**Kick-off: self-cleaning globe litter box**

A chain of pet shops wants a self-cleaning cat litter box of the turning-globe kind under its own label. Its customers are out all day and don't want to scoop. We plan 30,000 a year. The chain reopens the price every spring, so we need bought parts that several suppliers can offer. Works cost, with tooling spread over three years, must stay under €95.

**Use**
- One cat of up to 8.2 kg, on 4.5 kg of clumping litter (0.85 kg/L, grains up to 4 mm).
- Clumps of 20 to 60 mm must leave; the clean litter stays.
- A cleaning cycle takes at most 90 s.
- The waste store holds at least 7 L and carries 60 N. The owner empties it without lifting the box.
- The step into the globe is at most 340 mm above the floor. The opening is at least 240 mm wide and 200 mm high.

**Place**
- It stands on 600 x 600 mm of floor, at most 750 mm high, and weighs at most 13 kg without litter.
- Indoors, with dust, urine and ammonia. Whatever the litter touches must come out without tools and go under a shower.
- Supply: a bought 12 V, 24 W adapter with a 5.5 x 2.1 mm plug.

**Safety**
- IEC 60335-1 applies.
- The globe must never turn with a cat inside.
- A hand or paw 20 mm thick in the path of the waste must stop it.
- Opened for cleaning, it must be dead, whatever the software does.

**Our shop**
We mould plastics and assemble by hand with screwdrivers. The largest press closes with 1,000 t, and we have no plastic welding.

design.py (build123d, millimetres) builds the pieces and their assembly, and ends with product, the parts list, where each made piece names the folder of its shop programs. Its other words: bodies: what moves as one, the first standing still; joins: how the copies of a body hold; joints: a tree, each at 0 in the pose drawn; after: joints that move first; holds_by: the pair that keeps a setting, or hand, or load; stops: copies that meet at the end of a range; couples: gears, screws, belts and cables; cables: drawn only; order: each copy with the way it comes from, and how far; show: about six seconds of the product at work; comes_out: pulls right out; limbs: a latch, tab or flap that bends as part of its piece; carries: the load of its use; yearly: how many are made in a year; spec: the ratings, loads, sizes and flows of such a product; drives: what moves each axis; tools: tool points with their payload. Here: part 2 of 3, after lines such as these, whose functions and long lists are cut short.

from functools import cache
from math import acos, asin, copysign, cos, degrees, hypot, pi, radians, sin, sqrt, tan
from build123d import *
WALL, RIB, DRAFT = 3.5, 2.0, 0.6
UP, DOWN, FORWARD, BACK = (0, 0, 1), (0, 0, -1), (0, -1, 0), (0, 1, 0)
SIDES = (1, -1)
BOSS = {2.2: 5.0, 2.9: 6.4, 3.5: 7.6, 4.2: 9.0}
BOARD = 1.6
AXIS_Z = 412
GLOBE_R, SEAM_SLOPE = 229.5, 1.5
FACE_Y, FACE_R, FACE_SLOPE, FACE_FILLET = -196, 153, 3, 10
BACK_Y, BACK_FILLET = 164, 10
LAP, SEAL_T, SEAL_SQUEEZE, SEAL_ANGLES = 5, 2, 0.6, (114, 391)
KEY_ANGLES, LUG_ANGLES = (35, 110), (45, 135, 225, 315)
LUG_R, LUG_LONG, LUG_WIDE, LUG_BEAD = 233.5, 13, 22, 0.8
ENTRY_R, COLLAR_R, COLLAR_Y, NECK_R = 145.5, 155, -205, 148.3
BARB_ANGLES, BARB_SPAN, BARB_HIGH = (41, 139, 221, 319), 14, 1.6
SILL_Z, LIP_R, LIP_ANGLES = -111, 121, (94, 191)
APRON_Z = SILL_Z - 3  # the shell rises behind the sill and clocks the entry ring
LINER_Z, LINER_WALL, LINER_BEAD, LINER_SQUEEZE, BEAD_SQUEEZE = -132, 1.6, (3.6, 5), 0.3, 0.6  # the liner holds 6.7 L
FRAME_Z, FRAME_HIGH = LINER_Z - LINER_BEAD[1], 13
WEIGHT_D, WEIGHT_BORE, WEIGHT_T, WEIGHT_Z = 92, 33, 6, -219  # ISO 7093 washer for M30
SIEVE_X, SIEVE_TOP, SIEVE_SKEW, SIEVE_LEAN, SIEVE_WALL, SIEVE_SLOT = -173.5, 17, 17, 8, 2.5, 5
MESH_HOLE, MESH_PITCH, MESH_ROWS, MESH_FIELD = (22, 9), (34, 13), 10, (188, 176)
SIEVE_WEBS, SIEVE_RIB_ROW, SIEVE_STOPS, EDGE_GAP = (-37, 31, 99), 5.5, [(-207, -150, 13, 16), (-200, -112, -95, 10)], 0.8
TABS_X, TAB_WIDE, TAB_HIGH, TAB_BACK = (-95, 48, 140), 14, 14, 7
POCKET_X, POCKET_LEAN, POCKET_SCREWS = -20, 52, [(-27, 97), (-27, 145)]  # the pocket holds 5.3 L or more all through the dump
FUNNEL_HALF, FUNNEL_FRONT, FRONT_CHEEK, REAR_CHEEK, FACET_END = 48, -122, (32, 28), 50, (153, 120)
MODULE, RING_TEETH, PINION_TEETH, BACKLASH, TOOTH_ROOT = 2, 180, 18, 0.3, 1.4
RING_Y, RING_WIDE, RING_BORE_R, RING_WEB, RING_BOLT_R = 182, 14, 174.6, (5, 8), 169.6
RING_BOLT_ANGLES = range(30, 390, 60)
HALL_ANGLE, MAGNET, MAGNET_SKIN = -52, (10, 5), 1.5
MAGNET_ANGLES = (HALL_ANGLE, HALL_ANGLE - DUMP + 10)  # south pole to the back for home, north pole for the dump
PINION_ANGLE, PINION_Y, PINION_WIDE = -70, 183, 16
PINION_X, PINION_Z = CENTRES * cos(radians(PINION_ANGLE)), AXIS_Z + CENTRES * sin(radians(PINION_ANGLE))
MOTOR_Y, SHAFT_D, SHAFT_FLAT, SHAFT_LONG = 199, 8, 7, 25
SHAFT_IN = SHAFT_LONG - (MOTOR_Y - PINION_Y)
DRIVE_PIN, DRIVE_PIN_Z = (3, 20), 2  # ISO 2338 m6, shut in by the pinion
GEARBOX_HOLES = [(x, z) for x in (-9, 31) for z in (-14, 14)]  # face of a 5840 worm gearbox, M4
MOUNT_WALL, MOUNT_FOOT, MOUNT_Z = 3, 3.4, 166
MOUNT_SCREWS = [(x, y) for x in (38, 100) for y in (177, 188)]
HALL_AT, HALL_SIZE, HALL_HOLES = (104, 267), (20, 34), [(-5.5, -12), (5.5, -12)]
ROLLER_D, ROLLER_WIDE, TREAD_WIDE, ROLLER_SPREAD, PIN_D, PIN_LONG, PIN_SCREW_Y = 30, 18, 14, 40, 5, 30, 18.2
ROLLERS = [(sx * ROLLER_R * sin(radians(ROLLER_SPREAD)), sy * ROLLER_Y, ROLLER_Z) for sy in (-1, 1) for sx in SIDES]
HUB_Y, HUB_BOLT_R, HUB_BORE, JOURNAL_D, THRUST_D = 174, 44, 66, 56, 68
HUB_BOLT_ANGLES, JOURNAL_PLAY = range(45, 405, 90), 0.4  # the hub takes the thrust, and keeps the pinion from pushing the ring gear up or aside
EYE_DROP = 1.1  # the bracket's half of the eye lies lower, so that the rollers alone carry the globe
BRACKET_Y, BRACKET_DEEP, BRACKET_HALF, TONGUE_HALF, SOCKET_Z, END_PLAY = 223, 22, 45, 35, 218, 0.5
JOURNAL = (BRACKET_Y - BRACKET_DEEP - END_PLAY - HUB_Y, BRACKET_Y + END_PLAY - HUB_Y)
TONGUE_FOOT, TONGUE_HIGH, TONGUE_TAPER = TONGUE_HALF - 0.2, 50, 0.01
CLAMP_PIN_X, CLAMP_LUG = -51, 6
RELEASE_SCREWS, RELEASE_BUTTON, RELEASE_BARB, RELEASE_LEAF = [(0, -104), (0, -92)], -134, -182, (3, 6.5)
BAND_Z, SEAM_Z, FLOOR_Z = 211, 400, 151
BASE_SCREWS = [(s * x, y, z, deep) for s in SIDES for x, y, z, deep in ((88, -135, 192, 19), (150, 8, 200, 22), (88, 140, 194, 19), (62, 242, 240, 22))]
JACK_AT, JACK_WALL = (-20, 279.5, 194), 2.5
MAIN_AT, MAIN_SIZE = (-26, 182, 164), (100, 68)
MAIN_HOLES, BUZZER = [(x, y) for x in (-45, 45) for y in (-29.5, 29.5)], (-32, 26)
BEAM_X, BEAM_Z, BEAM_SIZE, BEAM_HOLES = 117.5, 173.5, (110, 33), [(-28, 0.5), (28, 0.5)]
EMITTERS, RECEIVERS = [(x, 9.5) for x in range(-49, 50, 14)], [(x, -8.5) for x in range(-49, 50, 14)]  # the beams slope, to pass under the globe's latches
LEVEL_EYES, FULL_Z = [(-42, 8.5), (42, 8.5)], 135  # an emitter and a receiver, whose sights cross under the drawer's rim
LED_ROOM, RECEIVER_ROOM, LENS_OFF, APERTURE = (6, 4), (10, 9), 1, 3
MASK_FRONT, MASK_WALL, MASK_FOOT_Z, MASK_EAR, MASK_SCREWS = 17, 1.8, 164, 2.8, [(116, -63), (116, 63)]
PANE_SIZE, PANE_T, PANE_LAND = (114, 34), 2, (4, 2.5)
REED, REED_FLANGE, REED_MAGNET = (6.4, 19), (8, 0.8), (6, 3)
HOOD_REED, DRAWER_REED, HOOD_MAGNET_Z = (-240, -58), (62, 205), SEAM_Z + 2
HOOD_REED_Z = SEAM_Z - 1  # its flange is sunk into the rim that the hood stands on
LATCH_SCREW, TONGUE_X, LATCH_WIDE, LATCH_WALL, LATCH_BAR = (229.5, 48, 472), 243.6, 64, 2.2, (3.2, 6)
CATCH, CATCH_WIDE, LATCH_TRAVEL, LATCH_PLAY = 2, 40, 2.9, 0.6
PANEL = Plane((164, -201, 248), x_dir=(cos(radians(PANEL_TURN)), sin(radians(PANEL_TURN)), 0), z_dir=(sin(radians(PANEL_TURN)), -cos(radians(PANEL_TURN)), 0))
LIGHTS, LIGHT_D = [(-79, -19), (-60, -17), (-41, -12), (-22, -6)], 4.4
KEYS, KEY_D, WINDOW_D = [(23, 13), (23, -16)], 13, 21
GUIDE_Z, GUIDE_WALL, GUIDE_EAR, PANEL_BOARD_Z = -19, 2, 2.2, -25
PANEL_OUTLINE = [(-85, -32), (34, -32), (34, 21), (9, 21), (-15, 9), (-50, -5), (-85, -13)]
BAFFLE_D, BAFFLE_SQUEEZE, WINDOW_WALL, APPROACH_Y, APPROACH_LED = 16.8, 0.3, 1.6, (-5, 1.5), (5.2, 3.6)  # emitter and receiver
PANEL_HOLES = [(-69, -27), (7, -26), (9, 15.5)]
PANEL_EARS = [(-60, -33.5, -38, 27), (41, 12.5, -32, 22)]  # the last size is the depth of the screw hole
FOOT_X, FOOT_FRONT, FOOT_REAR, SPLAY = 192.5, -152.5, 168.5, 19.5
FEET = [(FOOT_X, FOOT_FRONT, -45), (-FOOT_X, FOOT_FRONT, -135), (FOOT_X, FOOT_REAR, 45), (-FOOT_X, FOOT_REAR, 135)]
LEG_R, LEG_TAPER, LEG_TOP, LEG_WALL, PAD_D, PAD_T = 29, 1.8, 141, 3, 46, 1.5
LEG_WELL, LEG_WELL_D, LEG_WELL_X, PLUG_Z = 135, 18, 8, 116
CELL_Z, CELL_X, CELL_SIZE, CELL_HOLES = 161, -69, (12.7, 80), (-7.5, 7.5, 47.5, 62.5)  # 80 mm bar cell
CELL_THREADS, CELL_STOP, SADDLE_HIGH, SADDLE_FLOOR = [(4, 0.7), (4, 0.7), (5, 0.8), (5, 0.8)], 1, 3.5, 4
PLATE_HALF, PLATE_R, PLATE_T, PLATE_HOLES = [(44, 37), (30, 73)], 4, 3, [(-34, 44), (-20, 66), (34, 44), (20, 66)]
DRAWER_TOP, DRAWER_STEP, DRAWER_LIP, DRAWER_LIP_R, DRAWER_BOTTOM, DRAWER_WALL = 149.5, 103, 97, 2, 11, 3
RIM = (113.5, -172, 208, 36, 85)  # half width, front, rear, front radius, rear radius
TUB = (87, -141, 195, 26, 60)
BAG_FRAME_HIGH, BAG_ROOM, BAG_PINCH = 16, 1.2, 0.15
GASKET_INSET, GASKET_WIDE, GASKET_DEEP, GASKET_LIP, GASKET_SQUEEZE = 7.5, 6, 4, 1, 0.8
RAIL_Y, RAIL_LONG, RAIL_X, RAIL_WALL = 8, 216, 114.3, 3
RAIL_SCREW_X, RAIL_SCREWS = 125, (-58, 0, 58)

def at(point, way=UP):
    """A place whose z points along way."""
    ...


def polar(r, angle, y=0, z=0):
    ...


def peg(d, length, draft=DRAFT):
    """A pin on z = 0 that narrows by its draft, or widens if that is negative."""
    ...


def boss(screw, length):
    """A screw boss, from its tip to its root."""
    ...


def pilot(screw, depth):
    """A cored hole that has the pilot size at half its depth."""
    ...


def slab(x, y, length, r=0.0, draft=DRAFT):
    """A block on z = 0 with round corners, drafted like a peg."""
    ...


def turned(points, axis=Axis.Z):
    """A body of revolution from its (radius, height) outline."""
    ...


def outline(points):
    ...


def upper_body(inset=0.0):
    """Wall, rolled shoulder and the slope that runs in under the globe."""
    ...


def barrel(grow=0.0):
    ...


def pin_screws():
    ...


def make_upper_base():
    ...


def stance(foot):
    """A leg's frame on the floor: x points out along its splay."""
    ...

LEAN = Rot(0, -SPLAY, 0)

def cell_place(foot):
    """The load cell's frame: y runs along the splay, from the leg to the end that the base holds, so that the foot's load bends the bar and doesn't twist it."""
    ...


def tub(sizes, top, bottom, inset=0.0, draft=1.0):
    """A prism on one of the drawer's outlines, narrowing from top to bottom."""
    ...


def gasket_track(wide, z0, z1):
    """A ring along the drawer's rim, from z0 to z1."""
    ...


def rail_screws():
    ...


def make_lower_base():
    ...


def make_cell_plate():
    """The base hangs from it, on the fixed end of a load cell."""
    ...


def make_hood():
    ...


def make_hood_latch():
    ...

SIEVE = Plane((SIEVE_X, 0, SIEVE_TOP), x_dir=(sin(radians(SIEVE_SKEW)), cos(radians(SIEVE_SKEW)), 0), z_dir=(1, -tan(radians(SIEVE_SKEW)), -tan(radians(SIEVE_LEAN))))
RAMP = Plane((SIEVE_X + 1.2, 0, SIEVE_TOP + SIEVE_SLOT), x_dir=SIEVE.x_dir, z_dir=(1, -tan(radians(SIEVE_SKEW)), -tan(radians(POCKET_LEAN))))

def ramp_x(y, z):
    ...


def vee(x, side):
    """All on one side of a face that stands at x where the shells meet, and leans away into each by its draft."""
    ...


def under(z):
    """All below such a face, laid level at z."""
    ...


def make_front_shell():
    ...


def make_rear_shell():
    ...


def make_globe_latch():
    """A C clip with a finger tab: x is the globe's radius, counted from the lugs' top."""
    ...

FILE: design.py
def make_entry_ring():
    """z points into the globe, from the collar's face."""
    face, through = FACE_Y - COLLAR_Y, FACE_Y + WALL - COLLAR_Y
    tube = NECK_R - 0.25
    with BuildPart() as ring:
        with BuildSketch(Plane.XZ) as section:
            add(outline([(ENTRY_R + 0.2, 0), (COLLAR_R - 0.3, 0), (COLLAR_R, face), (COLLAR_R - 2.4, face), (COLLAR_R - 2.6, 2.6), (tube + 0.1, 2.6), (tube - 0.05, through + 1.2),
                         (tube - 0.5, through + 4.5), (ENTRY_R + 0.2, through + 4.5), (ENTRY_R - 0.2, 5.5), (ENTRY_R - 0.2, 3)]))
            fillet(section.vertices().group_by(Axis.Y)[0], 1.8)
        revolve(axis=Axis.Z)
        with BuildSketch(*(Plane.XZ.rotated((0, 0, a - BARB_SPAN / 2)) for a in BARB_ANGLES)):  # pads and barbs that take the shell between them
            add(outline([(tube - 1, 2), (tube + BARB_HIGH + 0.3, 2), (tube + BARB_HIGH + 0.2, face), (tube - 1, face)]))
            add(outline([(tube - 1, through + 0.05), (tube + BARB_HIGH, through + 0.05), (tube + BARB_HIGH, through + 1.2), (tube - 0.6, through + 4.3), (tube - 1, through + 4.3)]))
        revolve(axis=Axis.Z, revolution_arc=BARB_SPAN)
        with BuildSketch(Plane.XY.offset(3)):
            with BuildSketch() as lip:
                start, end = (-a for a in LIP_ANGLES)
                with BuildLine():
                    arc = CenterArc((0, 0), ENTRY_R + 1, start, end - start)
                    Polyline(arc @ 0, (0, 0), arc @ 1)
                make_face()
                Circle(LIP_R, mode=Mode.SUBTRACT)
                fillet([v for v in lip.vertices() if hypot(v.X, v.Y) < LIP_R + 1], 15)
            with BuildSketch():
                Circle(ENTRY_R + 1)
                split(bisect_by=Plane.ZX.offset(-SILL_Z))
        extrude(amount=WALL)
        with BuildSketch(Plane.XY.offset(3)):  # the lip's beaded edge
            add(lip.sketch)
            add(offset(lip.sketch, -3, mode=Mode.PRIVATE), mode=Mode.SUBTRACT)
            Circle(ENTRY_R - 1, mode=Mode.INTERSECT)
        extrude(amount=-1)
        with BuildPart():  # the sill's flat top
            add(at((0, 1.25 - SILL_Z, 3 + WALL)) * slab(2 * ENTRY_R, 2.5, 9))
            Cylinder(ENTRY_R + 1, 40, mode=Mode.INTERSECT)
        add(at((0, 20 - APRON_Z - 0.2, face)) * slab(2 * COLLAR_R, 40, 10, 0, -1), mode=Mode.SUBTRACT)  # the tube ends on the shell's apron
    return ring.part


def sieve_plan(gap):
    """The part of the sieve's plane that keeps gap from the globe's wall."""
    cut = section(SIEVE.location.inverse() * barrel(-WALL - gap), Plane.XY.offset(-SIEVE_WALL))
    with BuildSketch() as shape:
        add(cut)
        Rectangle(500, SIEVE_TOP - LINER_Z - 2.5 - gap, align=(Align.CENTER, Align.MAX), mode=Mode.INTERSECT)
    return shape.sketch


def tab_seat(x):
    """The face of a tab that lies on its boss, in the sieve's frame; z runs along the screw."""
    return Plane((x, TAB_HIGH, -TAB_BACK), z_dir=SIEVE.to_local_coords(SIEVE.origin + (1, 0, 0)))


def tab_places():
    return [SIEVE.from_local_coords(tab_seat(x).origin) for x in TABS_X]


def sieve_tab(x):
    """It bridges the slot, and reaches up behind the pocket wall."""
    seat, top, deep = tab_seat(x), TAB_HIGH + 6, 2 * TAB_BACK
    with BuildPart() as tab:
        add(at((x, top / 2 - 1, -deep)) * slab(TAB_WIDE, top + 2, deep))
        split(bisect_by=seat.offset(-SIEVE_WALL))
        split(bisect_by=Plane((0, 0, -SIEVE_WALL), z_dir=(0, 1, tan(radians(2)))))
        with BuildPart(mode=Mode.SUBTRACT):
            add(at((x, SIEVE_SLOT - 0.8 + top / 2, -deep)) * slab(2 * TAB_WIDE, top, deep + 1, 0, -DRAFT))
            split(bisect_by=seat)
        add(at((x - 0.4, TAB_HIGH - 0.2, -deep)) * peg(4.8, deep, -DRAFT), mode=Mode.SUBTRACT)
    return tab.part


def make_sieve():
    """x runs to the back, y up, and the face that the cat sees is z = 0."""
    (long, high), (along, down) = MESH_HOLE, MESH_PITCH
    blank, margin = sieve_plan(EDGE_GAP), sieve_plan(4.5)
    with BuildPart() as sieve:
        extrude(blank, amount=SIEVE_WALL, dir=DOWN)
        add([sieve_tab(x) for x in TABS_X])
        with BuildSketch(mode=Mode.PRIVATE) as field:
            with Locations((-20, 0)):
                Ellipse(*MESH_FIELD)
            Rectangle(500, 300, align=(Align.CENTER, Align.MAX), mode=Mode.INTERSECT)
        inside = margin & field.sketch
        with BuildSketch(mode=Mode.PRIVATE) as mesh:  # staggered in pairs of rows
            spots = [(150 - along * (k + (row + 1) // 2 % 2 / 2), -14 - down * row) for row in range(MESH_ROWS) for k in range(-1, 9)]
            with Locations(*spots):
                Rectangle(long, high)
            add(inside, mode=Mode.INTERSECT)
        holes = [f for f in mesh.faces() if f.area > long * high / 3]
        extrude(holes, amount=SIEVE_WALL, both=True, mode=Mode.SUBTRACT)
        with BuildSketch():  # ribs that step between the holes
            with Locations(*((x + along / 2, y) for x, y in spots)):
                Rectangle(3, down - 1)
            add(inside, mode=Mode.INTERSECT)
        extrude(amount=1.2)
        with BuildSketch():  # the bead that ends the mesh
            with Locations((-20, 0)):
                Ellipse(*(r + 4 for r in MESH_FIELD))
                Ellipse(*(r + 1.5 for r in MESH_FIELD), mode=Mode.SUBTRACT)
            add(margin, mode=Mode.INTERSECT)
        extrude(amount=1.2)
        with BuildPart():  # webs that carry the litter's weight into the shells
            tall = SIEVE_TOP - LINER_Z - 6
            with Locations(*(at((x, -2 - tall / 2, -SIEVE_WALL), DOWN) for x in SIEVE_WEBS)):
                add(slab(2.4, tall, 80))
            add(SIEVE.location.inverse() * barrel(-WALL - EDGE_GAP - 0.2), mode=Mode.INTERSECT)
        with BuildPart():  # a rib along the span; the litter passes behind it
            add(at((0, -14 - down * SIEVE_RIB_ROW, -SIEVE_WALL), DOWN) * slab(400, 2.2, 12))
            add(SIEVE.location.inverse() * barrel(-WALL - 6), mode=Mode.INTERSECT)
    return sieve.part


def facing(a, b, c):
    """The plane through three points, turned toward the cat."""
    normal = (b - a).cross(c - a)
    return Plane(a, z_dir=normal * copysign(1, normal.X))


def funnel():
    """The ramp and two cheeks, which lead the clumps to an exit narrower than the port; and the facet that shuts the pocket beside the entry."""
    foot = RAMP.origin.Z
    front, rear = (Vector(ramp_x(y, foot), y, foot) for y in (FUNNEL_FRONT, BACK_Y - WALL))
    near, far = (Vector(POCKET_X, y, foot + (POCKET_X - ramp_x(y, foot)) / tan(radians(POCKET_LEAN))) for y in (-FUNNEL_HALF, FUNNEL_HALF))
    crest, heel = near - (0, *FRONT_CHEEK), Vector(POCKET_X, rear.Y, far.Z - REAR_CHEEK)
    return [RAMP, facing(front, near, crest), facing(rear, far, heel)], facing(front, crest, polar(*FACET_END, FACE_Y + WALL))


def pocket(inset=0.0):
    """All that lies behind the face of the pocket wall, by inset or more."""
    trough, facet = funnel()
    with BuildPart() as room:
        add(vee(POCKET_X - inset, -1))
        split(bisect_by=facet.offset(-inset), keep=Keep.BOTTOM)
        with BuildPart(mode=Mode.SUBTRACT):
            Box(900, 700, 700)
            for face in trough:
                split(bisect_by=face.offset(-inset))
    return room.part


def pocket_pilots():
    return [at((x, BACK_Y - WALL, z), FORWARD) * pilot(3.5, 11) for x, z in POCKET_SCREWS]


def make_pocket_wall():
    back = BACK_Y - WALL
    with BuildPart() as wall:
        add(pocket())
        add(pocket(SIEVE_WALL), mode=Mode.SUBTRACT)
        split(bisect_by=Plane.XY.offset(SIEVE_TOP + SIEVE_SLOT))
        add(barrel(-WALL - EDGE_GAP), mode=Mode.INTERSECT)
        with BuildPart():  # bosses for the sieve's tabs
            add([at(place, (1, 0, 0)) * boss(3.5, 26) for place in tab_places()])
            add(pocket(SIEVE_WALL / 2), mode=Mode.INTERSECT)
        with BuildPart():  # lugs that are screwed to the rear shell
            add([at((x + 4.5, back - 6, z), (-1, 0, 0)) * slab(15, BOSS[3.5], 8.3) for x, z in POCKET_SCREWS])
            split(bisect_by=Plane.ZX.offset(back), keep=Keep.BOTTOM)
        add([*pocket_pilots(), *(at(place, (1, 0, 0)) * pilot(3.5, 14) for place in tab_places())], mode=Mode.SUBTRACT)
    return wall.part


def liner_barrel(depth):
    """The inside of the globe, less depth; from the liner's rim down its end walls have draft."""
    with BuildPart() as body:
        add(barrel(-WALL - depth))
        for y, side in ((FACE_Y, -1), (BACK_Y, 1)):
            split(bisect_by=Plane((0, y - side * (WALL + depth), LINER_Z + 1), z_dir=(0, side, -tan(radians(DRAFT)))), keep=Keep.BOTTOM)
    return body.part


def make_liner():
    with BuildPart() as liner:
        add(liner_barrel(0.02))
        add(liner_barrel(LINER_WALL), mode=Mode.SUBTRACT)
        with BuildPart():  # the bead along its edge
            add(liner_barrel(1))
            add(liner_barrel(LINER_BEAD[0]), mode=Mode.SUBTRACT)
            split(bisect_by=Plane.XY.offset(FRAME_Z))
        add(under(LINER_Z), mode=Mode.INTERSECT)
        with BuildPart():  # the pocket of the weight, with a lip that keeps it in
            add(at((0, 0, WEIGHT_Z + WEIGHT_T + LINER_WALL), DOWN) * peg(WEIGHT_D + 2, 16, -15))
            add(liner_barrel(1), mode=Mode.INTERSECT)
        add([at((0, 0, WEIGHT_Z)) * peg(WEIGHT_D - 0.6, WEIGHT_T, 0), at((0, 0, WEIGHT_Z), DOWN) * peg(WEIGHT_D - 7, 8, -25)], mode=Mode.SUBTRACT)
    return liner.part


def make_liner_frame():
    """Pinches the liner against the shells, just under its bead."""
    with BuildPart() as frame:
        add(liner_barrel(LINER_WALL - LINER_SQUEEZE))
        split(bisect_by=Plane.XY.offset(FRAME_Z), keep=Keep.BOTTOM)
        split(bisect_by=Plane.XY.offset(FRAME_Z - FRAME_HIGH))
        add(liner_barrel(LINER_WALL + 2.4), mode=Mode.SUBTRACT)
    return frame.part


# ---------------------------------------------------------------- drive and bearings

def gear(teeth, wide, phase, radii):
    """Spur teeth on z = 0, drafted; the flanks pass through the involute at radii, counted from the pitch circle."""
    pitch, pressure = MODULE * teeth / 2, radians(20)

    def curve(points):
        return Edge.make_spline(points) if len(points) > 2 else Edge.make_line(*points)

    def rim(z):
        lost, edges = z * tan(radians(DRAFT)), []

        def flank(k, side):
            points = []
            for i, more in enumerate(radii):
                a = acos(min(pitch * cos(pressure) / (pitch + more), 1))
                half = (pi * MODULE / 2 - BACKLASH / 2) / (2 * pitch) + tan(pressure) - pressure - tan(a) + a - lost / pitch
                turn, r = radians(phase + 360 * k / teeth) + side * half, pitch + more - lost
                points.append(Vector(r * cos(turn), r * sin(turn), z))
            return points

        for k in range(teeth):
            rise, fall = flank(k, -1), flank(k, 1)[::-1]
            edges += [curve(rise), Edge.make_line(rise[-1], fall[0]), curve(fall), Edge.make_line(fall[-1], flank(k + 1, -1)[0])]
        return Wire(edges)

    return Solid.make_loft([rim(0), rim(wide)], ruled=True)


def make_ring_gear():
    web0, web1 = RING_WEB
    with BuildPart() as ring:
        add(turned([(RING_BORE_R + 0.1, 0), (RING_BORE_R, web0), (RING_BORE_R - 16, web0), (RING_BORE_R - 16, web1), (RING_BORE_R, web1), (RING_BORE_R + 0.1, RING_WIDE - 0.6),
                    (RING_BORE_R + 0.7, RING_WIDE), (RING_BORE_R + 2, RING_WIDE), (RING_BORE_R + 2, 0)]))
        for angle in MAGNET_ANGLES:
            with PolarLocations(RING_BOLT_R, 1, angle):
                add(at((0, 0, 0.2)) * peg(13.4, web0, -DRAFT))
                add(at((0, 0, MAGNET_SKIN)) * peg(MAGNET[0] + 0.1, web1 - MAGNET_SKIN, -DRAFT), mode=Mode.SUBTRACT)
        with BuildSketch(Plane.XY.offset(web0)):  # radial slots centre the ring, however it shrinks
            with PolarLocations(RING_BOLT_R, len(RING_BOLT_ANGLES), RING_BOLT_ANGLES[0]):
                SlotOverall(6, 3.7)
        extrude(amount=web1 - web0, mode=Mode.SUBTRACT)
        add(gear(RING_TEETH, RING_WIDE, PINION_ANGLE + 180 / RING_TEETH, (-TOOTH_ROOT * MODULE, MODULE)) - peg(2 * RING_BORE_R + 3, RING_WIDE, 0))
    return ring.part


def flat_shaft(play, z0, z1, draft=0.0):
    with BuildPart() as shaft:
        with BuildSketch(Plane.XY.offset(z0)):
            Circle(SHAFT_D / 2 + play)
            split(bisect_by=Plane.YZ.offset(SHAFT_FLAT - SHAFT_D / 2 + play), keep=Keep.BOTTOM)
        extrude(amount=z1 - z0, taper=draft)
    return shaft.part


def make_pinion():
    """Its teeth are drafted against the ring's, so that the flanks bear along their whole width."""
    with BuildPart() as pinion:
        add(at((0, 0, PINION_WIDE), DOWN) * gear(PINION_TEETH, PINION_WIDE, 180 - PINION_ANGLE, [MODULE * k for k in (-TOOTH_ROOT, -0.55, -0.2, 0.2, 0.6, 1)]))
        add(turned([(7, 0), (12.4, 0), (12.2, SHAFT_IN), (7.2, SHAFT_IN)]), mode=Mode.SUBTRACT)
        add(turned([(0, SHAFT_IN + 2.5), (12.2, SHAFT_IN + 2.5), (12.3, PINION_WIDE), (0, PINION_WIDE)]), mode=Mode.SUBTRACT)
        add(at((0, 0, SHAFT_IN + 1), DOWN) * slab(DRIVE_PIN[0] + 4.4, 25.5, SHAFT_IN + 1))  # two ribs take the drive pin between them
        add(slab(DRIVE_PIN[0] + 0.15, DRIVE_PIN[1] + 0.6, SHAFT_IN), mode=Mode.SUBTRACT)
        add([flat_shaft(0.11, 0, SHAFT_IN, DRAFT), peg(3.4, PINION_WIDE, 0), peg(SHAFT_D + 1.2, 0.6, 45)], mode=Mode.SUBTRACT)
    return pinion.part


def make_motor_mount():
    """x and y count from the motor's shaft; z = 0 is the gearbox's face, and z points forward."""
    foot, (hall_x, hall_y) = MOUNT_Z - PINION_Z, (HALL_AT[0] - PINION_X, HALL_AT[1] - PINION_Z)
    ears = sorted({x - PINION_X for x, _ in MOUNT_SCREWS})
    left, right, top = ears[0] - 9, hall_x + HALL_SIZE[0] / 2, hall_y + HALL_HOLES[0][1] + 5
    with BuildPart() as mount:
        with BuildSketch():
            add(outline([(left, foot), (right, foot), (right, top), (hall_x - 11, top), (hall_x - 20, 20), (-16, 20), (-20, 14), (-20, -14), (left, -14)]))
        extrude(amount=MOUNT_WALL)
        for x, side in zip(ears, (-1, 1)):
            high = 13.5 * side - 0.5 - foot
            add(at((x, foot, MOUNT_WALL)) * slab(17, 2 * MOUNT_FOOT, 24))
            with BuildPart():  # gusset
                add(at((x + side * 7, foot + 1 + high / 2, MOUNT_WALL)) * slab(2.6, high - 2, 23))
                split(bisect_by=Plane((x, foot + 2.5, MOUNT_WALL + 22), z_dir=(0, 22, high - 4)), keep=Keep.BOTTOM)
        split(bisect_by=Plane.ZX.offset(foot))
        with Locations(*(at((x - PINION_X, foot, MOTOR_Y - y), BACK) for x, y in MOUNT_SCREWS)):
            add(peg(3.9, 4, 0), mode=Mode.SUBTRACT)
        with Locations(*((hall_x + x, hall_y + y, 0) for x, y in HALL_HOLES)):
            add(peg(BOSS[2.2] + 0.4, MOUNT_WALL + 3))
            add(pilot(2.2, MOUNT_WALL + 3), mode=Mode.SUBTRACT)
        with BuildSketch():
            Circle(7.1)
            with Locations(*GEARBOX_HOLES):
                Circle(2.25)
        extrude(amount=MOUNT_WALL, mode=Mode.SUBTRACT)
    return mount.part


def make_roller():
    """A tread on a web, drafted like its track; only its hub touches the gutter's sides."""
    r, half, tread = ROLLER_D / 2, ROLLER_WIDE / 2, TREAD_WIDE / 2
    with BuildPart() as roller:
        add(at((0, 0, -tread)) * peg(ROLLER_D + TREAD_WIDE * tan(radians(DRAFT)), TREAD_WIDE))
        chamfer(roller.edges().filter_by(GeomType.CIRCLE), 0.5)
        for side in SIDES:
            add(turned([(0, side * 1.3), (r - 2.8, side * 1.3), (r - 2.7, side * tread), (0, side * tread)]), mode=Mode.SUBTRACT)
            add(turned([(0, 0), (5.1, 0), (5, side * half), (0, side * half)]))
        add(at((0, 0, -half)) * peg(PIN_D + 0.2, ROLLER_WIDE, -DRAFT), mode=Mode.SUBTRACT)
        chamfer(roller.edges().filter_by(GeomType.CIRCLE).sort_by(SortBy.RADIUS)[:2], 0.5)
    return roller.part


def hub_room(grow=0.0):
    step, end = JOURNAL
    bore, inner = HUB_BORE / 2 + grow, JOURNAL_D / 2 - 2.8 + grow
    return turned([(0, 0), (bore, 0), (bore - 0.1, 6), (THRUST_D / 2 - 2.8 + grow, step - 2.8 + grow), (inner, step - 2.8 + grow), (inner - 0.25, end - 2.8 + grow), (0, end - 2.8 + grow)])


def make_hub():
    step, end = JOURNAL
    with BuildPart() as hub:
        add(turned([(0, 0), (HUB_BOLT_R + 7, 0), (HUB_BOLT_R + 6.9, 3), (HUB_BORE / 2 + 2.8, 3), (THRUST_D / 2, step), (JOURNAL_D / 2, step),
                    (JOURNAL_D / 2 - 0.25, end - 0.8), (JOURNAL_D / 2 - 1, end), (0, end)]))
        add(hub_room(), mode=Mode.SUBTRACT)
        add(at((0, 0, end - 13)) * boss(3.5, 11))
        add(at((0, 0, end), DOWN) * pilot(3.5, 11), mode=Mode.SUBTRACT)
        with PolarLocations(HUB_BOLT_R, len(HUB_BOLT_ANGLES), HUB_BOLT_ANGLES[0]):
            Cylinder(1.95, 6, mode=Mode.SUBTRACT)
        with PolarLocations(14, 2):
            add(at((0, 0, end - 3)) * peg(3.2, 3, 0), mode=Mode.SUBTRACT)
    return hub.part


def make_hub_cap():
    with BuildPart() as cap:
        Cylinder(THRUST_D / 2, 3, align=(Align.CENTER, Align.CENTER, Align.MIN))
        fillet(cap.edges().group_by(Axis.Z)[-1], 1.5)
        with PolarLocations(14, 2):
            add(at((0, 0, 0), DOWN) * peg(3, 2.5, 2))
        Cylinder(1.95, 8, mode=Mode.SUBTRACT)
    return cap.part


def bracket_plan(inset=0.0):
    """The bracket as seen from the front, counted from the globe's axis."""
    foot = SOCKET_Z - AXIS_Z
    half = [(TONGUE_FOOT - inset, foot + inset), (TONGUE_FOOT + TONGUE_HIGH * TONGUE_TAPER - inset, foot + TONGUE_HIGH + inset / 3),
            (BRACKET_HALF - inset, foot + 66 + inset / 3), (BRACKET_HALF - inset, -inset)]
    with BuildSketch() as shape:
        add(outline(half + [(-x, y) for x, y in half[::-1]]))
        with Locations((0, -EYE_DROP)):
            Circle(JOURNAL_D / 2 + JOURNAL_PLAY + inset, mode=Mode.SUBTRACT)
    return shape.sketch


def clamp_plan(inset=0.0):
    with BuildSketch() as shape:
        Circle(BRACKET_HALF - inset)
        Circle(JOURNAL_D / 2 + JOURNAL_PLAY + inset, mode=Mode.SUBTRACT)
        split(bisect_by=Plane.ZX.offset(inset))
    return shape.sketch


def tray(shape, floor=0.0):
    """A drafted prism from the bracket's open front back to floor."""
    with BuildPart() as prism:
        extrude(Pos(0, 0, BRACKET_DEEP) * shape, amount=BRACKET_DEEP - floor, dir=DOWN, taper=DRAFT)
    return prism.part


def pin_relief():
    return at((CLAMP_PIN_X, 0, 14)) * peg(4.3, BRACKET_DEEP, -1)


def make_rear_bracket():
    """z = 0 is its back, and z points forward."""
    with BuildPart() as bracket:
        add(tray(bracket_plan()))
        add(tray(bracket_plan(3), 3), mode=Mode.SUBTRACT)
        add([at((0, y, 2)) * slab(2 * BRACKET_HALF - 3, RIB + 0.3, 16) for y in (-48, -76)] + [at((0, -53, 2)) * slab(RIB + 0.3, 46, 16)])
        with BuildSketch(Plane.XY.offset(BRACKET_DEEP)):  # knuckle of the clamp
            with Locations((CLAMP_PIN_X, 0)):
                Circle(5)
            add(outline([(CLAMP_PIN_X, -4.5), (CLAMP_PIN_X + 3, -1), (1.5 - BRACKET_HALF, -1), (1.5 - BRACKET_HALF, -4.5)]))
        extrude(amount=CLAMP_LUG + 0.3 - BRACKET_DEEP, taper=DRAFT)
        with BuildSketch(Plane.XY.offset(BRACKET_DEEP)):  # nose for the clamp's catch
            add(outline([(BRACKET_HALF - 1, -3), (BRACKET_HALF + 1.6, -7), (BRACKET_HALF + 1.6, -9), (BRACKET_HALF - 1, -9)]))
        extrude(amount=-BRACKET_DEEP, taper=DRAFT)
        add([at((CLAMP_PIN_X, 0, 0)) * peg(3.9, 14, 0), pin_relief()], mode=Mode.SUBTRACT)
        with BuildSketch():
            with Locations(*RELEASE_SCREWS):
                Circle(1.6)
            with Locations((0, RELEASE_BUTTON)):
                Circle(7.6)
            with Locations((0, RELEASE_BARB - 3.5)):
                Rectangle(16, 9)
        extrude(amount=3, mode=Mode.SUBTRACT)
    return bracket.part


def make_hub_clamp():
    with BuildPart() as clamp:
        add(tray(clamp_plan()))
        add(tray(clamp_plan(3), 3), mode=Mode.SUBTRACT)
        with BuildSketch(Plane.XY.offset(CLAMP_LUG)):
            with Locations((CLAMP_PIN_X, 0)):
                Circle(5)
            add(outline([(CLAMP_PIN_X - 2, 4), (CLAMP_PIN_X + 3, 1), (2 - BRACKET_HALF, 1), (2.5 - BRACKET_HALF, 10)]))
        extrude(amount=-CLAMP_LUG, taper=DRAFT)
        with BuildSketch(Plane.XY.offset(BRACKET_DEEP)):  # catch with its thumb tab
            x = BRACKET_HALF + 1.8
            add(outline([(x - 6, 16), (x + 2.2, 16), (x + 2.2, -13), (x + 5, -18), (x + 3.2, -19), (x - 1.5, -11), (x - 1.5, -9.1), (x, -9.1), (x, 13), (x - 5, 13)]))
        extrude(amount=-BRACKET_DEEP, taper=DRAFT)
        add(at((CLAMP_PIN_X, 0, 0)) * peg(4.25, CLAMP_LUG, 0), mode=Mode.SUBTRACT)
    return clamp.part


def make_bracket_release():
    """A leaf that lies on the bracket's back wall, with its button and barb."""
    back, front = RELEASE_LEAF
    with BuildPart() as release:
        with BuildSketch(Plane.XY.offset(back)):
            add(outline([(-9, RELEASE_SCREWS[1][1] + 6), (9, RELEASE_SCREWS[1][1] + 6), (9, RELEASE_BARB - 7), (-9, RELEASE_BARB - 7)]))
        extrude(amount=front - back)
        with Locations(*((x, y, back) for x, y in RELEASE_SCREWS)):
            add(peg(BOSS[2.9], 8))
            add(pilot(2.9, 8), mode=Mode.SUBTRACT)
        add(at((0, RELEASE_BUTTON, back), DOWN) * peg(14, back + 3.5))
        with BuildPart():
            add(at((0, RELEASE_BARB - 3.5, back), DOWN) * slab(14, 7, back + CATCH))
            split(bisect_by=Plane((0, RELEASE_BARB - 1.5, -CATCH), z_dir=(0, 0.4, 1)))
        add(release_hollows(), mode=Mode.SUBTRACT)
    return release.part


def release_hollows(grow=0.0):
    front = RELEASE_LEAF[1]
    return [at((0, RELEASE_BUTTON, front), DOWN) * peg(10 + 2 * grow, front + 1.5 + grow), at((0, RELEASE_BARB - 3.5, front), DOWN) * slab(10 + 2 * grow, 3.2 + 2 * grow, front - 1.7 + grow)]


# ---------------------------------------------------------------- legs: z is the leg's axis

def level(z):
    """The plane at z above the floor, in a leg's frame."""
    return Plane(Rot(0, SPLAY, 0) * Pos(0, 0, z))


def leg_cone(inset, z0, z1):
    with BuildPart() as cone:
        add(at((0, 0, -20)) * peg(2 * (LEG_R - inset - 20 * tan(radians(LEG_TAPER))), 220, -LEG_TAPER))
        split(bisect_by=level(z0))
        split(bisect_by=level(z1), keep=Keep.BOTTOM)
    return cone.part


def leg_well(grow=0.0):
    return at((LEG_WELL_X, 0, -8)) * peg(LEG_WELL_D + 2 * grow, LEG_WELL + 8 + grow, 1)


def make_leg():
    with BuildPart() as leg:
        add(leg_cone(0, PAD_T, LEG_TOP))
        chamfer(leg.faces().sort_by(Axis.Z)[0].edges(), 2.5)
        with BuildPart(mode=Mode.SUBTRACT):
            add(leg_cone(LEG_WALL, PAD_T + LEG_WALL + 0.5, LEG_TOP + 5))
            add(leg_well(2.5), mode=Mode.SUBTRACT)
            add(at((LEG_R + 4, 0, 132), DOWN) * slab(12, 2, 145, 0, -0.3), mode=Mode.SUBTRACT)  # key
        add([leg_well(), at((LEG_WELL_X, 0, LEG_WELL - 1)) * peg(4.6, 5, 0)], mode=Mode.SUBTRACT)
    return leg.part


def plug_room(grow=0.0):
    with BuildPart() as room:
        add(at((0, 0, 95)) * peg(2 * (LEG_R - 1.6 + grow), 100, 0.5))
        split(bisect_by=level(CELL_Z - SADDLE_FLOOR + grow), keep=Keep.BOTTOM)
    return room.part


def plug_relief():
    return at((LEG_WELL_X, 0, LEG_WELL + 20.5)) * peg(4.6, 30, -1)


def make_leg_socket():
    """The plug that a leg is pushed onto. Its saddle fits the free end of a load cell; overloaded, its top meets the fixed end."""
    cell = Rot(0, SPLAY, 0) * Pos(CELL_X, 0, CELL_Z)
    with BuildPart() as plug:
        add(leg_cone(LEG_WALL + 0.1, PLUG_Z, CELL_Z - CELL_STOP))
        with BuildPart():  # saddle
            add(at(cell.position - (0, 0, 8)) * slab(24, CELL_SIZE[0] + 6, 20, 2))
            split(bisect_by=level(CELL_Z - 2))
            split(bisect_by=level(CELL_Z + SADDLE_HIGH), keep=Keep.BOTTOM)
            add(cell * slab(50, CELL_SIZE[0] + 0.05, SADDLE_HIGH + 1, 0, -1), mode=Mode.SUBTRACT)
        add(plug_room(), mode=Mode.SUBTRACT)
        with BuildPart():  # the boss of the leg's screw, and ribs that pass the cell's screws
            add(at((LEG_WELL_X, 0, LEG_WELL + 2.5)) * boss(4.2, 40))
            add([at((0, s * 8, LEG_WELL + 4)) * slab(2 * LEG_R + 8, 1.6, 45, 0, -0.5) for s in SIDES])
            add(at((LEG_WELL_X, 0, LEG_WELL + 5)) * slab(1.6, 2 * LEG_R + 8, 40, 0, -0.5))
            add(leg_cone(LEG_WALL + 1, PLUG_Z, CELL_Z - 2), mode=Mode.INTERSECT)
        add([at((LEG_WELL_X, 0, LEG_WELL + 2.5)) * pilot(4.2, 18), plug_relief(), at((LEG_R + 1, 0, 133), DOWN) * slab(10, 2.4, 30, 0, -DRAFT)], mode=Mode.SUBTRACT)
        add(at((-LEG_R, 0, 170), DOWN) * slab(12, 10.6, 45, 0, -DRAFT), mode=Mode.SUBTRACT)  # way in for the inner screw and its driver
        add([at((cell * Pos(x, 0, -SADDLE_FLOOR / 2)).position - (0, 0, 4)) * peg(5.8, 9) for x in CELL_HOLES[:2]], mode=Mode.SUBTRACT)
    return plug.part


def make_foot_pad():
    with BuildPart() as pad:
        Cylinder(PAD_D / 2, 30)
        split(bisect_by=level(0))
        split(bisect_by=level(PAD_T), keep=Keep.BOTTOM)
        with BuildPart():
            with Locations((LEG_WELL_X, 0, -6)):
                add(peg(LEG_WELL_D + 0.3, 16, 1))
                add(turned([(0, 11.5), (LEG_WELL_D / 2 + 0.3, 11.5), (LEG_WELL_D / 2 - 0.3, 14.5), (0, 14.5)]))  # barb
                add(peg(LEG_WELL_D - 5, 16, 0), mode=Mode.SUBTRACT)
            split(bisect_by=level(PAD_T))
    return pad.part


# ---------------------------------------------------------------- drawer

def drawer_body(inset=0.0):
    with BuildPart() as body:
        add(tub(TUB, DRAWER_STEP + inset, DRAWER_BOTTOM + inset, inset))
        fillet(body.edges().group_by(Axis.Z)[0], 21 - inset)
        add(tub(RIM, DRAWER_TOP, DRAWER_STEP + inset, inset))
    return body.part


def make_drawer():
    with BuildPart() as drawer:
        add(tub(RIM, DRAWER_TOP, DRAWER_LIP))
        fillet(drawer.edges().group_by(Axis.Z)[0], DRAWER_LIP_R)
        with BuildPart(mode=Mode.SUBTRACT):  # what is left below the step is the finger lip, which stops on the rails
            add(tub(RIM, DRAWER_LIP, DRAWER_STEP, DRAWER_WALL + 0.5))
            with Locations((0, RAIL_Y - RAIL_LONG / 2, DRAWER_STEP)):
                Box(300, 400, 10, align=(Align.CENTER, Align.MIN, Align.MAX))
        add(drawer_body().split(Plane.XY.offset(DRAWER_STEP), Keep.BOTTOM))
        add(at((*DRAWER_REED, DRAWER_TOP), DOWN) * peg(REED_MAGNET[0] + 5, REED_MAGNET[1] + 2, 2))  # ear for the magnet
        add([drawer_body(DRAWER_WALL), at((*DRAWER_REED, DRAWER_TOP - REED_MAGNET[1])) * peg(REED_MAGNET[0] + 0.1, REED_MAGNET[1], -DRAFT)], mode=Mode.SUBTRACT)
        with Locations(*(at((s * (RIM[0] - 5), y, DRAWER_TOP - BAG_FRAME_HIGH), DOWN) for s in SIDES for y in (-115, 0, 105))):  # seats of the bag frame
            add(slab(6, 1.6, DRAWER_TOP - BAG_FRAME_HIGH - DRAWER_STEP - 1, 0, -DRAFT))
        with Locations(*(at((s * 56, y, DRAWER_BOTTOM), DOWN) for s in SIDES for y in (-114, 140)), at((0, RAIL_Y, DRAWER_BOTTOM), DOWN)):
            add(peg(4, 1, 20))
    return drawer.part


def make_bag_frame():
    """It leaves room for the bag's pleats; a pad at the middle of each side pinches the bag, and the side springs in as far as it must."""
    inset, middle = DRAWER_WALL + BAG_ROOM, (RIM[1] + RIM[2]) / 2
    with BuildPart() as frame:
        add(tub(RIM, DRAWER_TOP, DRAWER_TOP - BAG_FRAME_HIGH, inset))
        with BuildPart():
            add([at((0, middle, DRAWER_TOP), DOWN) * slab(*size, BAG_FRAME_HIGH - 3) for size in ((300, 6), (6, 450))])
            add(tub(RIM, DRAWER_TOP, DRAWER_TOP - BAG_FRAME_HIGH, DRAWER_WALL + BAG_PINCH), mode=Mode.INTERSECT)
        add(tub(RIM, DRAWER_TOP - BAG_FRAME_HIGH, DRAWER_TOP - 2.2, inset + 2.1, DRAFT), mode=Mode.SUBTRACT)
        add(tub(RIM, DRAWER_TOP - 3, DRAWER_TOP + 1, 2 * GASKET_INSET - 1), mode=Mode.SUBTRACT)
    return frame.part


def rail_face(grow=0.0):
    """The rail's inner face and its top, as (x, z)."""
    return [(RAIL_X - 14, DRAWER_STEP - grow), (RAIL_X - 0.8 + grow, DRAWER_STEP - grow), (RAIL_X + grow, FLOOR_Z - grow), (RAIL_SCREW_X + 6, FLOOR_Z - grow)]


def make_drawer_rail():
    with BuildPart() as rail:
        with BuildSketch(Plane.XZ):
            add(outline(rail_face() + rail_face(RAIL_WALL)[::-1]))
        extrude(amount=RAIL_LONG / 2 + 2, both=True)
        with BuildSketch(Plane.YZ):  # the ends step down to pass the legs
            half = [(RAIL_LONG / 2, DRAWER_STEP - RAIL_WALL), (RAIL_LONG / 2 - 0.6, LEG_TOP), (RAIL_SCREWS[-1] + 20, LEG_TOP), (RAIL_SCREWS[-1] + 12, FLOOR_Z)]
            add(outline(half + [(-y, z) for y, z in half[::-1]]))
        extrude(amount=200, mode=Mode.INTERSECT)
        with Locations(*((RAIL_SCREW_X, y, FLOOR_Z) for y in RAIL_SCREWS)):
            Cylinder(1.95, 10, mode=Mode.SUBTRACT)
    return rail.part


def make_drawer_gasket():
    """A foot that is tight in its groove, and a thin lip that the drawer lays over. It seals the rim; the chute stays open to the cradle, where the globe covers it."""
    with BuildPart() as gasket:
        add(gasket_track(GASKET_WIDE + 0.6, FLOOR_Z + GASKET_DEEP / 2, FLOOR_Z + GASKET_DEEP))
        add(gasket_track(GASKET_LIP, DRAWER_TOP - GASKET_SQUEEZE, FLOOR_Z + GASKET_DEEP / 2))
    return gasket.part


# ---------------------------------------------------------------- panel and sensors

def flush(proud=0.0):
    """The base's outer body in the panel's frame, moved out by proud."""
    return Pos(0, 0, proud) * PANEL.location.inverse() * upper_body()

def make_light_guide():
    """Carries the panel board, the keypad and the window."""
    back = GUIDE_Z - GUIDE_WALL
    with BuildPart() as guide:
        with Locations(*((*p, GUIDE_Z) for p in LIGHTS)):
            add(peg(LIGHT_D, 25))
        add(flush(), mode=Mode.INTERSECT)
        with BuildSketch(Plane.XY.offset(back)):
            add(outline([(-85, -36), (46, -36), (46, 13), (34, 23), (8, 21), (-15, 9.5), (-50, -4), (-85, -14)]))
            Circle(WINDOW_D / 2 - 2, mode=Mode.SUBTRACT)
            with Locations(*KEYS):
                Circle(KEY_D / 2 + 0.4, mode=Mode.SUBTRACT)
        extrude(amount=GUIDE_WALL)
        with Locations(*((*p, PANEL_BOARD_Z) for p in PANEL_HOLES)):
            add(boss(2.2, back - PANEL_BOARD_Z))
            add(pilot(2.2, GUIDE_Z - PANEL_BOARD_Z), mode=Mode.SUBTRACT)
        for x, y, z, _ in PANEL_EARS:
            add(at((x, y - GUIDE_EAR / 2, back), DOWN) * slab(10, GUIDE_EAR + 2 * (back - z) * tan(radians(DRAFT)), back - z + 4.5))
            add(at((x, y - 3, z), BACK) * peg(3.2, 4, 0), mode=Mode.SUBTRACT)
    return guide.part


def window_body(inset=0.0):
    with BuildPart() as body:
        r, step = WINDOW_D / 2 - inset, -5.5 - inset
        add(turned([(0, GUIDE_Z), (r + 1.8, GUIDE_Z), (r + 1.6, step), (r + 0.05, step), (r - 0.1, 6), (0, 6)]))
        add(flush(-inset), mode=Mode.INTERSECT)
    return body.part


def make_sensor_window():
    with BuildPart() as window:
        add(window_body())
        add(window_body(WINDOW_WALL), mode=Mode.SUBTRACT)
    return window.part


def make_sensor_baffle():
    """A boot that is squeezed between board and window: emitter and receiver each look through a closed bore."""
    led_y = APPROACH_Y[0]
    with BuildPart() as baffle:
        add(at((0, 0, PANEL_BOARD_Z)) * peg(BAFFLE_D, 30, 0.3))
        add(flush(BAFFLE_SQUEEZE - WINDOW_WALL), mode=Mode.INTERSECT)
        with BuildSketch(Plane.XY.offset(PANEL_BOARD_Z)):
            Circle(BAFFLE_D / 2 - 1.3)
            split(bisect_by=Plane.ZX.offset(led_y + APPROACH_LED[1] / 2 + 1.6))
            with Locations((0, led_y)):
                RectangleRounded(*APPROACH_LED, 0.8)
        extrude(amount=30, taper=0.3, mode=Mode.SUBTRACT)
    return baffle.part


def make_keypad():
    back = GUIDE_Z - GUIDE_WALL
    with BuildPart() as keypad:
        with Locations(*((*p, back) for p in KEYS)):
            add(peg(KEY_D, 30, 0.3))
        add(flush(0.8), mode=Mode.INTERSECT)
        with BuildSketch(Plane.XY.offset(PANEL_BOARD_Z)):
            with Locations((KEYS[0][0], (KEYS[0][1] + KEYS[1][1]) / 2)):
                SlotCenterToCenter(KEYS[0][1] - KEYS[1][1], KEY_D + 7, rotation=90)
        extrude(amount=back - PANEL_BOARD_Z)
        with Locations(*((*p, PANEL_BOARD_Z) for p in KEYS)):  # a thin web round each key, and a nub over its switch
            add(peg(KEY_D + 3.5, 3.2, 2), mode=Mode.SUBTRACT)
            add(at((0, 0, 3.2), DOWN) * peg(4, 1.5, 3))
    return keypad.part


def make_sensor_pane():
    """Bonded all round with silicone, it shuts a window of the chute."""
    with BuildPart() as pane:
        with BuildSketch():
            RectangleRounded(*PANE_SIZE, 1, align=(Align.CENTER, Align.MIN))
        extrude(amount=PANE_T)
    return pane.part


def across(place):
    """That place on the board on the other side of the chute."""
    return Vector(*place, 2 * BEAM_X)


def mask(eyes):
    """Carries a beam board, in whose frame it lies. Each eye (place, room, target) has a closed cell, and an aperture toward its target."""
    back, (screw_x, screw_y) = MASK_FRONT - MASK_WALL, MASK_SCREWS[1]
    ear_y, half, top = MASK_FOOT_Z + MASK_EAR / 2 - BEAM_Z, BEAM_SIZE[0] / 2, BEAM_SIZE[1] / 2
    with BuildPart() as body:
        with BuildSketch(Plane.XY.offset(back)):
            side = [(half, 1.5 - top), (half, ear_y - 4), (screw_y + 6, ear_y - 4), (screw_y + 6, ear_y + 4), (half, ear_y + 7), (half, top - 0.5)]
            add(outline(side + [(-x, y) for x, y in side[::-1]]))
        extrude(amount=MASK_WALL)
        for place, room, target in eyes:
            lens = Vector(*place, BOARD + 2)
            aperture = lens + (target - lens) * ((back + MASK_WALL / 2 - lens.Z) / (target.Z - lens.Z))
            spans = [(min(p - size / 2, a - APERTURE / 2 - 0.5), max(p + size / 2, a + APERTURE / 2 + 0.5)) for p, size, a in zip(place, room, aperture)]
            with Locations((*(sum(span) / 2 for span in spans), BOARD)):
                wide, high = (end - start for start, end in spans)
                add(slab(wide + 2.4, high + 2.4, back - BOARD, 1.5, -DRAFT))
                add(slab(wide, high, back - BOARD, 0.5), mode=Mode.SUBTRACT)
            add(at((aperture.X, aperture.Y, back)) * peg(APERTURE, MASK_WALL, 0), mode=Mode.SUBTRACT)
        with Locations(*((*place, BOARD) for place in BEAM_HOLES)):
            add(boss(2.2, back - BOARD))
            add(pilot(2.2, 13), mode=Mode.SUBTRACT)
        with Locations(*((s * screw_y, ear_y, 0) for s in SIDES)):  # ears; each hole is cored half from the front and half from the back, and so holds the mask both ways
            add(at((0, 0, back), DOWN) * slab(10, MASK_EAR + 0.2, back + 3))
            add([at((0, 1, BEAM_X - screw_x + 1.6), DOWN) * slab(3.2, 2, 8, 0, -DRAFT), at((0, -1, BEAM_X - screw_x - 1.6)) * slab(3.2, 2, 20, 0, -DRAFT)], mode=Mode.SUBTRACT)
    return body.part


def make_emitter_mask():
    return mask([(place, LED_ROOM, across((place[0], RECEIVERS[0][1]))) for place in EMITTERS])


def make_receiver_mask():
    heap = Vector(0, FULL_Z - BEAM_Z, BEAM_X)
    return mask([*((place, LED_ROOM, across((place[0], EMITTERS[0][1]))) for place in RECEIVERS), *zip(LEVEL_EYES, (LED_ROOM, RECEIVER_ROOM), (heap, heap))])


def bare_board(corners, holes, d):
    with BuildPart() as board:
        with BuildSketch():
            add(outline(corners))
            with Locations(*holes):
                Circle(d / 2, mode=Mode.SUBTRACT)
        extrude(amount=BOARD)
    return board.part


def corners(size):
    return [(x * size[0] / 2, y * size[1] / 2) for x, y in ((-1, -1), (1, -1), (1, 1), (-1, 1))]


def make_main_board():
    return bare_board(corners(MAIN_SIZE), MAIN_HOLES, 3.2)


def make_panel_board():
    return bare_board(PANEL_OUTLINE, PANEL_HOLES, 2.7)


def make_emitter_board():
    return bare_board(corners(BEAM_SIZE), BEAM_HOLES, 2.7)


def make_receiver_board():
    return bare_board(corners(BEAM_SIZE), BEAM_HOLES, 2.7)


def make_hall_board():
    return bare_board(corners(HALL_SIZE), HALL_HOLES, 2.7)


# ---------------------------------------------------------------- bought parts

def make_tapping_screw(d, length, head=None):
    r, high = (head or round(1.89 * d, 1)) / 2, 0.83 * d
    return turned([(0, -length), (0.1 * d, -length), (d / 2, 0.8 * d - length), (d / 2, 0), (r, 0), (r, 1 if head else 0.48 * d), (0.64 * d, high), (0, high)])


def make_machine_screw(d, length, head, high):
    return turned([(0, -length), (0.39 * d, -length), (d / 2, 0.12 * d - length), (d / 2, 0), (head / 2, 0), (head / 2, 0.45 * high), (0.3 * head, high), (0, high)])


def make_pin(d, length):
    return turned([(0, 0), (0.4 * d, 0), (d / 2, 0.1 * d), (d / 2, length - 0.1 * d), (0.4 * d, length), (0, length)])


def make_hinge_pin():
    return turned([(0, -20), (1.6, -20), (2, -19), (2, 0), (3.5, 0), (3.2, 1.4), (1.5, 2.2), (0, 2.2)])


def make_magnet(d, thick):
    return peg(d, thick, 0)


def make_liner_weight():
    return turned([(WEIGHT_BORE / 2, 0), (WEIGHT_D / 2, 0), (WEIGHT_D / 2, WEIGHT_T), (WEIGHT_BORE / 2, WEIGHT_T)])


def make_seam_seal():
    """It lies in the rear shell's recess, round all that the litter passes; the front shell's tongue squeezes it."""
    with BuildPart() as seal:
        with BuildSketch(Plane.XY.rotated((0, -SEAL_ANGLES[1], 0))):
            with Locations((GLOBE_R - WALL + 0.7, LAP - SEAL_SQUEEZE + SEAL_T / 2)):
                Rectangle(SEAL_T, SEAL_T)
        revolve(axis=Axis.Y, revolution_arc=SEAL_ANGLES[1] - SEAL_ANGLES[0])
    return seal.part


def make_reed_contact():
    (d, long), (flange, high) = REED, REED_FLANGE
    return turned([(0, -long), (d / 2 - 0.5, -long), (d / 2, 1 - long), (d / 2, 0), (flange / 2, 0), (flange / 2, high), (0, high)])


def make_washer_screw(d, length, head, high, washer):
    """A pan head screw with a captive washer (outside diameter, thickness)."""
    with BuildPart() as screw:
        add([peg(*washer, 0), Pos(0, 0, washer[1]) * make_machine_screw(d, length, head, high)])
    return screw.part


def make_power_socket():
    return turned([(0, -13), (3.25, -13), (3.25, -8), (4, -8), (4, 0), (5, 0), (5, 2), (2.85, 2), (2.85, -7), (1, -7), (1, 0), (0, 0)])


def make_socket_nut():
    with BuildPart() as nut:
        with BuildSketch():
            RegularPolygon(6.5, 6, major_radius=False)
            Circle(4, mode=Mode.SUBTRACT)
        extrude(amount=4)
    return nut.part


def make_load_cell():
    side, long = CELL_SIZE
    middle = (CELL_HOLES[0] + CELL_HOLES[-1]) / 2
    with BuildPart() as cell:
        with Locations((0, middle, side / 2)):
            Box(side, long, side)
        with BuildSketch(Plane.YZ):
            with Locations((middle - 4.5, side / 2), (middle + 4.5, side / 2)):
                Circle(4.5)
        extrude(amount=side, both=True, mode=Mode.SUBTRACT)
        add([at((0, y, 0)) * peg(d, side, 0) for y, (d, _) in zip(CELL_HOLES, CELL_THREADS)], mode=Mode.SUBTRACT)
    return cell.part


def make_gearmotor():
    with BuildPart() as motor:
        with BuildSketch():
            with Locations((9, 0)):
                RectangleRounded(58, 40, 3)
        extrude(amount=-32)
        add([at((38, 0, -16), (1, 0, 0)) * peg(31, 57, 0), peg(14, 2, 0)])
        add([at((0, 0, -12)) * peg(SHAFT_D + 0.08, 14, 0), *(at((x, y, 0), DOWN) * peg(4, 9, 0) for x, y in GEARBOX_HOLES)], mode=Mode.SUBTRACT)
    return motor.part


def make_gearmotor_shaft():
    with BuildPart() as shaft:
        add([at((0, 0, -11.9)) * peg(SHAFT_D, 11.9 + SHAFT_LONG - 14, 0), flat_shaft(0, SHAFT_LONG - 14, SHAFT_LONG)])
        add([at((0, 0, SHAFT_LONG), DOWN) * peg(3, 5, 0), at((0, -SHAFT_D, SHAFT_LONG - SHAFT_IN + DRIVE_PIN_Z), BACK) * peg(DRIVE_PIN[0], 2 * SHAFT_D, 0)], mode=Mode.SUBTRACT)
    return shaft.part


# ---------------------------------------------------------------- places

GLOBE = Pos(0, 0, AXIS_Z)
RING = at((0, RING_Y, AXIS_Z), FORWARD)
HUB = at((0, HUB_Y, AXIS_Z), BACK)
BRACKET = at((0, BRACKET_Y, AXIS_Z), FORWARD)
MOTOR = at((PINION_X, MOTOR_Y, PINION_Z), FORWARD)
PINION = at((PINION_X, PINION_Y, PINION_Z), FORWARD)
HALL = Plane((HALL_AT[0], MOTOR_Y, HALL_AT[1]), x_dir=(-1, 0, 0), z_dir=BACK).location
BEAM = Plane((BEAM_X, 0, BEAM_Z), x_dir=FORWARD, z_dir=(-1, 0, 0)).location
PANEL_BOARD = PANEL.location * Pos(0, 0, PANEL_BOARD_Z - BOARD)
JACK = at(JACK_AT, BACK)
HANDS = [Rot(0, 0, 0), Rot(0, 0, 180)]
LEGS = [stance(foot) * LEAN for foot in FEET]

if __name__ == "__main__":
    leg, leg_socket, pad, cell, roller, rail = make_leg(), make_leg_socket(), make_foot_pad(), make_load_cell(), make_roller(), make_drawer_rail()
    hood_latch, globe_latch, pane, magnet, pin = make_hood_latch(), make_globe_latch(), make_sensor_pane(), make_magnet(*MAGNET), make_pin(PIN_D, PIN_LONG)
    reed, guard_magnet = make_reed_contact(), make_magnet(*REED_MAGNET)
    small, medium, large, long = make_tapping_screw(2.2, 6.5), make_tapping_screw(2.9, 9.5), make_tapping_screw(3.5, 13), make_tapping_screw(3.5, 16)
    leg_screw, pin_screw = make_tapping_screw(4.2, 19), make_tapping_screw(3.5, 9.5, 10)
    socket_screw, motor_screw, cell_screw, plate = make_washer_screw(4, 12, 8, 3.1, (10, 1)), make_machine_screw(4, 10, 8, 3.1), make_machine_screw(5, 10, 9.5, 3.7), make_cell_plate()
    assembly = Compound(children=[
        Location() * make_lower_base(),  # Lower base-1
        Location() * make_upper_base(),  # Upper base-1
        *[at((x, y, z - 3), DOWN) * long for x, y, z, _ in BASE_SCREWS],  # Base screw
        Location() * make_hood(),  # Hood-1
        Pos(*HOOD_REED, HOOD_MAGNET_Z) * guard_magnet,  # Guard magnet-1
        at((*DRAWER_REED, DRAWER_TOP), DOWN) * guard_magnet,  # Guard magnet-2
        Pos(*HOOD_REED, HOOD_REED_Z) * reed,  # Reed contact-1
        at((*DRAWER_REED, FLOOR_Z), DOWN) * reed,  # Reed contact-2
        *[hand * hood_latch for hand in HANDS],  # Hood latch
        *[hand * at((LATCH_SCREW[0], s * LATCH_SCREW[1], LATCH_SCREW[2] - 3), DOWN) * medium for hand in HANDS for s in SIDES],  # Latch screw
        *[place * leg for place in LEGS],  # Leg
        *[place * leg_socket for place in LEGS],  # Leg socket
        *[place * pad for place in LEGS],  # Foot pad
        *[place * at((LEG_WELL_X, 0, LEG_WELL), DOWN) * leg_screw for place in LEGS],  # Leg screw
        *[cell_place(foot) * cell for foot in FEET],  # Load cell
        *[cell_place(foot) * Pos(0, 0, CELL_SIZE[0]) * plate for foot in FEET],  # Cell plate
        *[cell_place(foot) * Pos(0, y, CELL_SIZE[0] + PLATE_T) * cell_screw for foot in FEET for y in CELL_HOLES[2:]],  # Cell screw
        *[cell_place(foot) * Pos(x, y, CELL_SIZE[0] + PLATE_T) * large for foot in FEET for x, y in PLATE_HOLES],  # Plate screw
        *[cell_place(foot) * at((0, y, -SADDLE_FLOOR), DOWN) * socket_screw for foot in FEET for y in CELL_HOLES[:2]],  # Socket screw
        GLOBE * make_front_shell(),  # Front shell-1
        GLOBE * make_rear_shell(),  # Rear shell-1
        GLOBE * make_seam_seal(),  # Seam seal-1
        *[GLOBE * Rot(0, -a, 0) * Pos(LUG_R, 0, 0) * globe_latch for a in LUG_ANGLES],  # Globe latch
        at((0, COLLAR_Y, AXIS_Z), BACK) * make_entry_ring(),  # Entry ring-1
        GLOBE * SIEVE.location * make_sieve(),  # Sieve-1
        GLOBE * make_pocket_wall(),  # Pocket wall-1
        *[GLOBE * at(place - (SIEVE_WALL, 0, 0), (-1, 0, 0)) * pin_screw for place in tab_places()],  # Sieve screw
        *[GLOBE * at((x, BACK_Y, z), BACK) * large for x, z in POCKET_SCREWS],  # Wall screw
        GLOBE * make_liner(),  # Liner-1
        GLOBE * make_liner_frame(),  # Liner frame-1
        GLOBE * Pos(0, 0, WEIGHT_Z) * make_liner_weight(),  # Liner weight-1
        RING * make_ring_gear(),  # Ring gear-1
        *[RING * Rot(0, 0, a) * at((RING_BOLT_R, 0, RING_WEB[0]), DOWN) * large for a in RING_BOLT_ANGLES],  # Gear screw
        *[RING * Rot(0, 0, a) * Pos(RING_BOLT_R, 0, MAGNET_SKIN) * magnet for a in MAGNET_ANGLES],  # Magnet
        HUB * make_hub(),  # Hub-1
        HUB * Pos(0, 0, JOURNAL[1]) * make_hub_cap(),  # Hub cap-1
        *[HUB * Rot(0, 0, a) * Pos(HUB_BOLT_R, 0, 3) * large for a in HUB_BOLT_ANGLES],  # Hub screw
        HUB * Pos(0, 0, JOURNAL[1] + 3) * large,  # Cap screw-1
        *[Plane((x, y, z), x_dir=(-x, 0, AXIS_Z - z), z_dir=(0, -y, 0)).location * roller for x, y, z in ROLLERS],  # Roller
        *[at(place, BACK) * Pos(0, 0, -PIN_LONG / 2) * pin for place in ROLLERS],  # Roller pin
        *[at(top) * pin_screw for top in pin_screws()],  # Pin screw
        BRACKET * make_rear_bracket(),  # Rear bracket-1
        BRACKET * make_hub_clamp(),  # Hub clamp-1
        BRACKET * at((CLAMP_PIN_X, 0, -0.2), DOWN) * make_hinge_pin(),  # Hinge pin-1
        BRACKET * make_bracket_release(),  # Bracket release-1
        *[BRACKET * at((x, y, 0), DOWN) * medium for x, y in RELEASE_SCREWS],  # Release screw
        MOTOR * make_gearmotor(),  # Gearmotor-1
        MOTOR * make_gearmotor_shaft(),  # Gearmotor shaft-1
        MOTOR * make_motor_mount(),  # Motor mount-1
        *[MOTOR * Pos(x, y, MOUNT_WALL) * motor_screw for x, y in GEARBOX_HOLES],  # Motor screw
        *[Pos(x, y, MOUNT_Z + MOUNT_FOOT - (MOTOR_Y - MOUNT_WALL - y - 2) * tan(radians(DRAFT))) * large for x, y in MOUNT_SCREWS],  # Mount screw
        PINION * make_pinion(),  # Pinion-1
        PINION * Pos(0, 0, SHAFT_IN + 2.5) * make_machine_screw(3, 6, 5.6, 2.4),  # Pinion screw-1
        PINION * at((0, -DRIVE_PIN[1] / 2, DRIVE_PIN_Z), BACK) * make_pin(*DRIVE_PIN),  # Drive pin-1
        Location() * make_drawer(),  # Drawer-1
        Location() * make_bag_frame(),  # Bag frame-1
        Location() * make_drawer_gasket(),  # Drawer gasket-1
        *[Pos(0, RAIL_Y, 0) * hand * rail for hand in HANDS],  # Drawer rail
        *[at((x, y, FLOOR_Z - RAIL_WALL), DOWN) * large for x, y in rail_screws()],  # Rail screw
        Pos(MAIN_AT) * make_main_board(),  # Main board-1
        *[Pos(MAIN_AT) * Pos(x, y, BOARD) * medium for x, y in MAIN_HOLES],  # Main board screw
        HALL * make_hall_board(),  # Hall board-1
        *[HALL * Pos(x, y, BOARD) * small for x, y in HALL_HOLES],  # Hall board screw
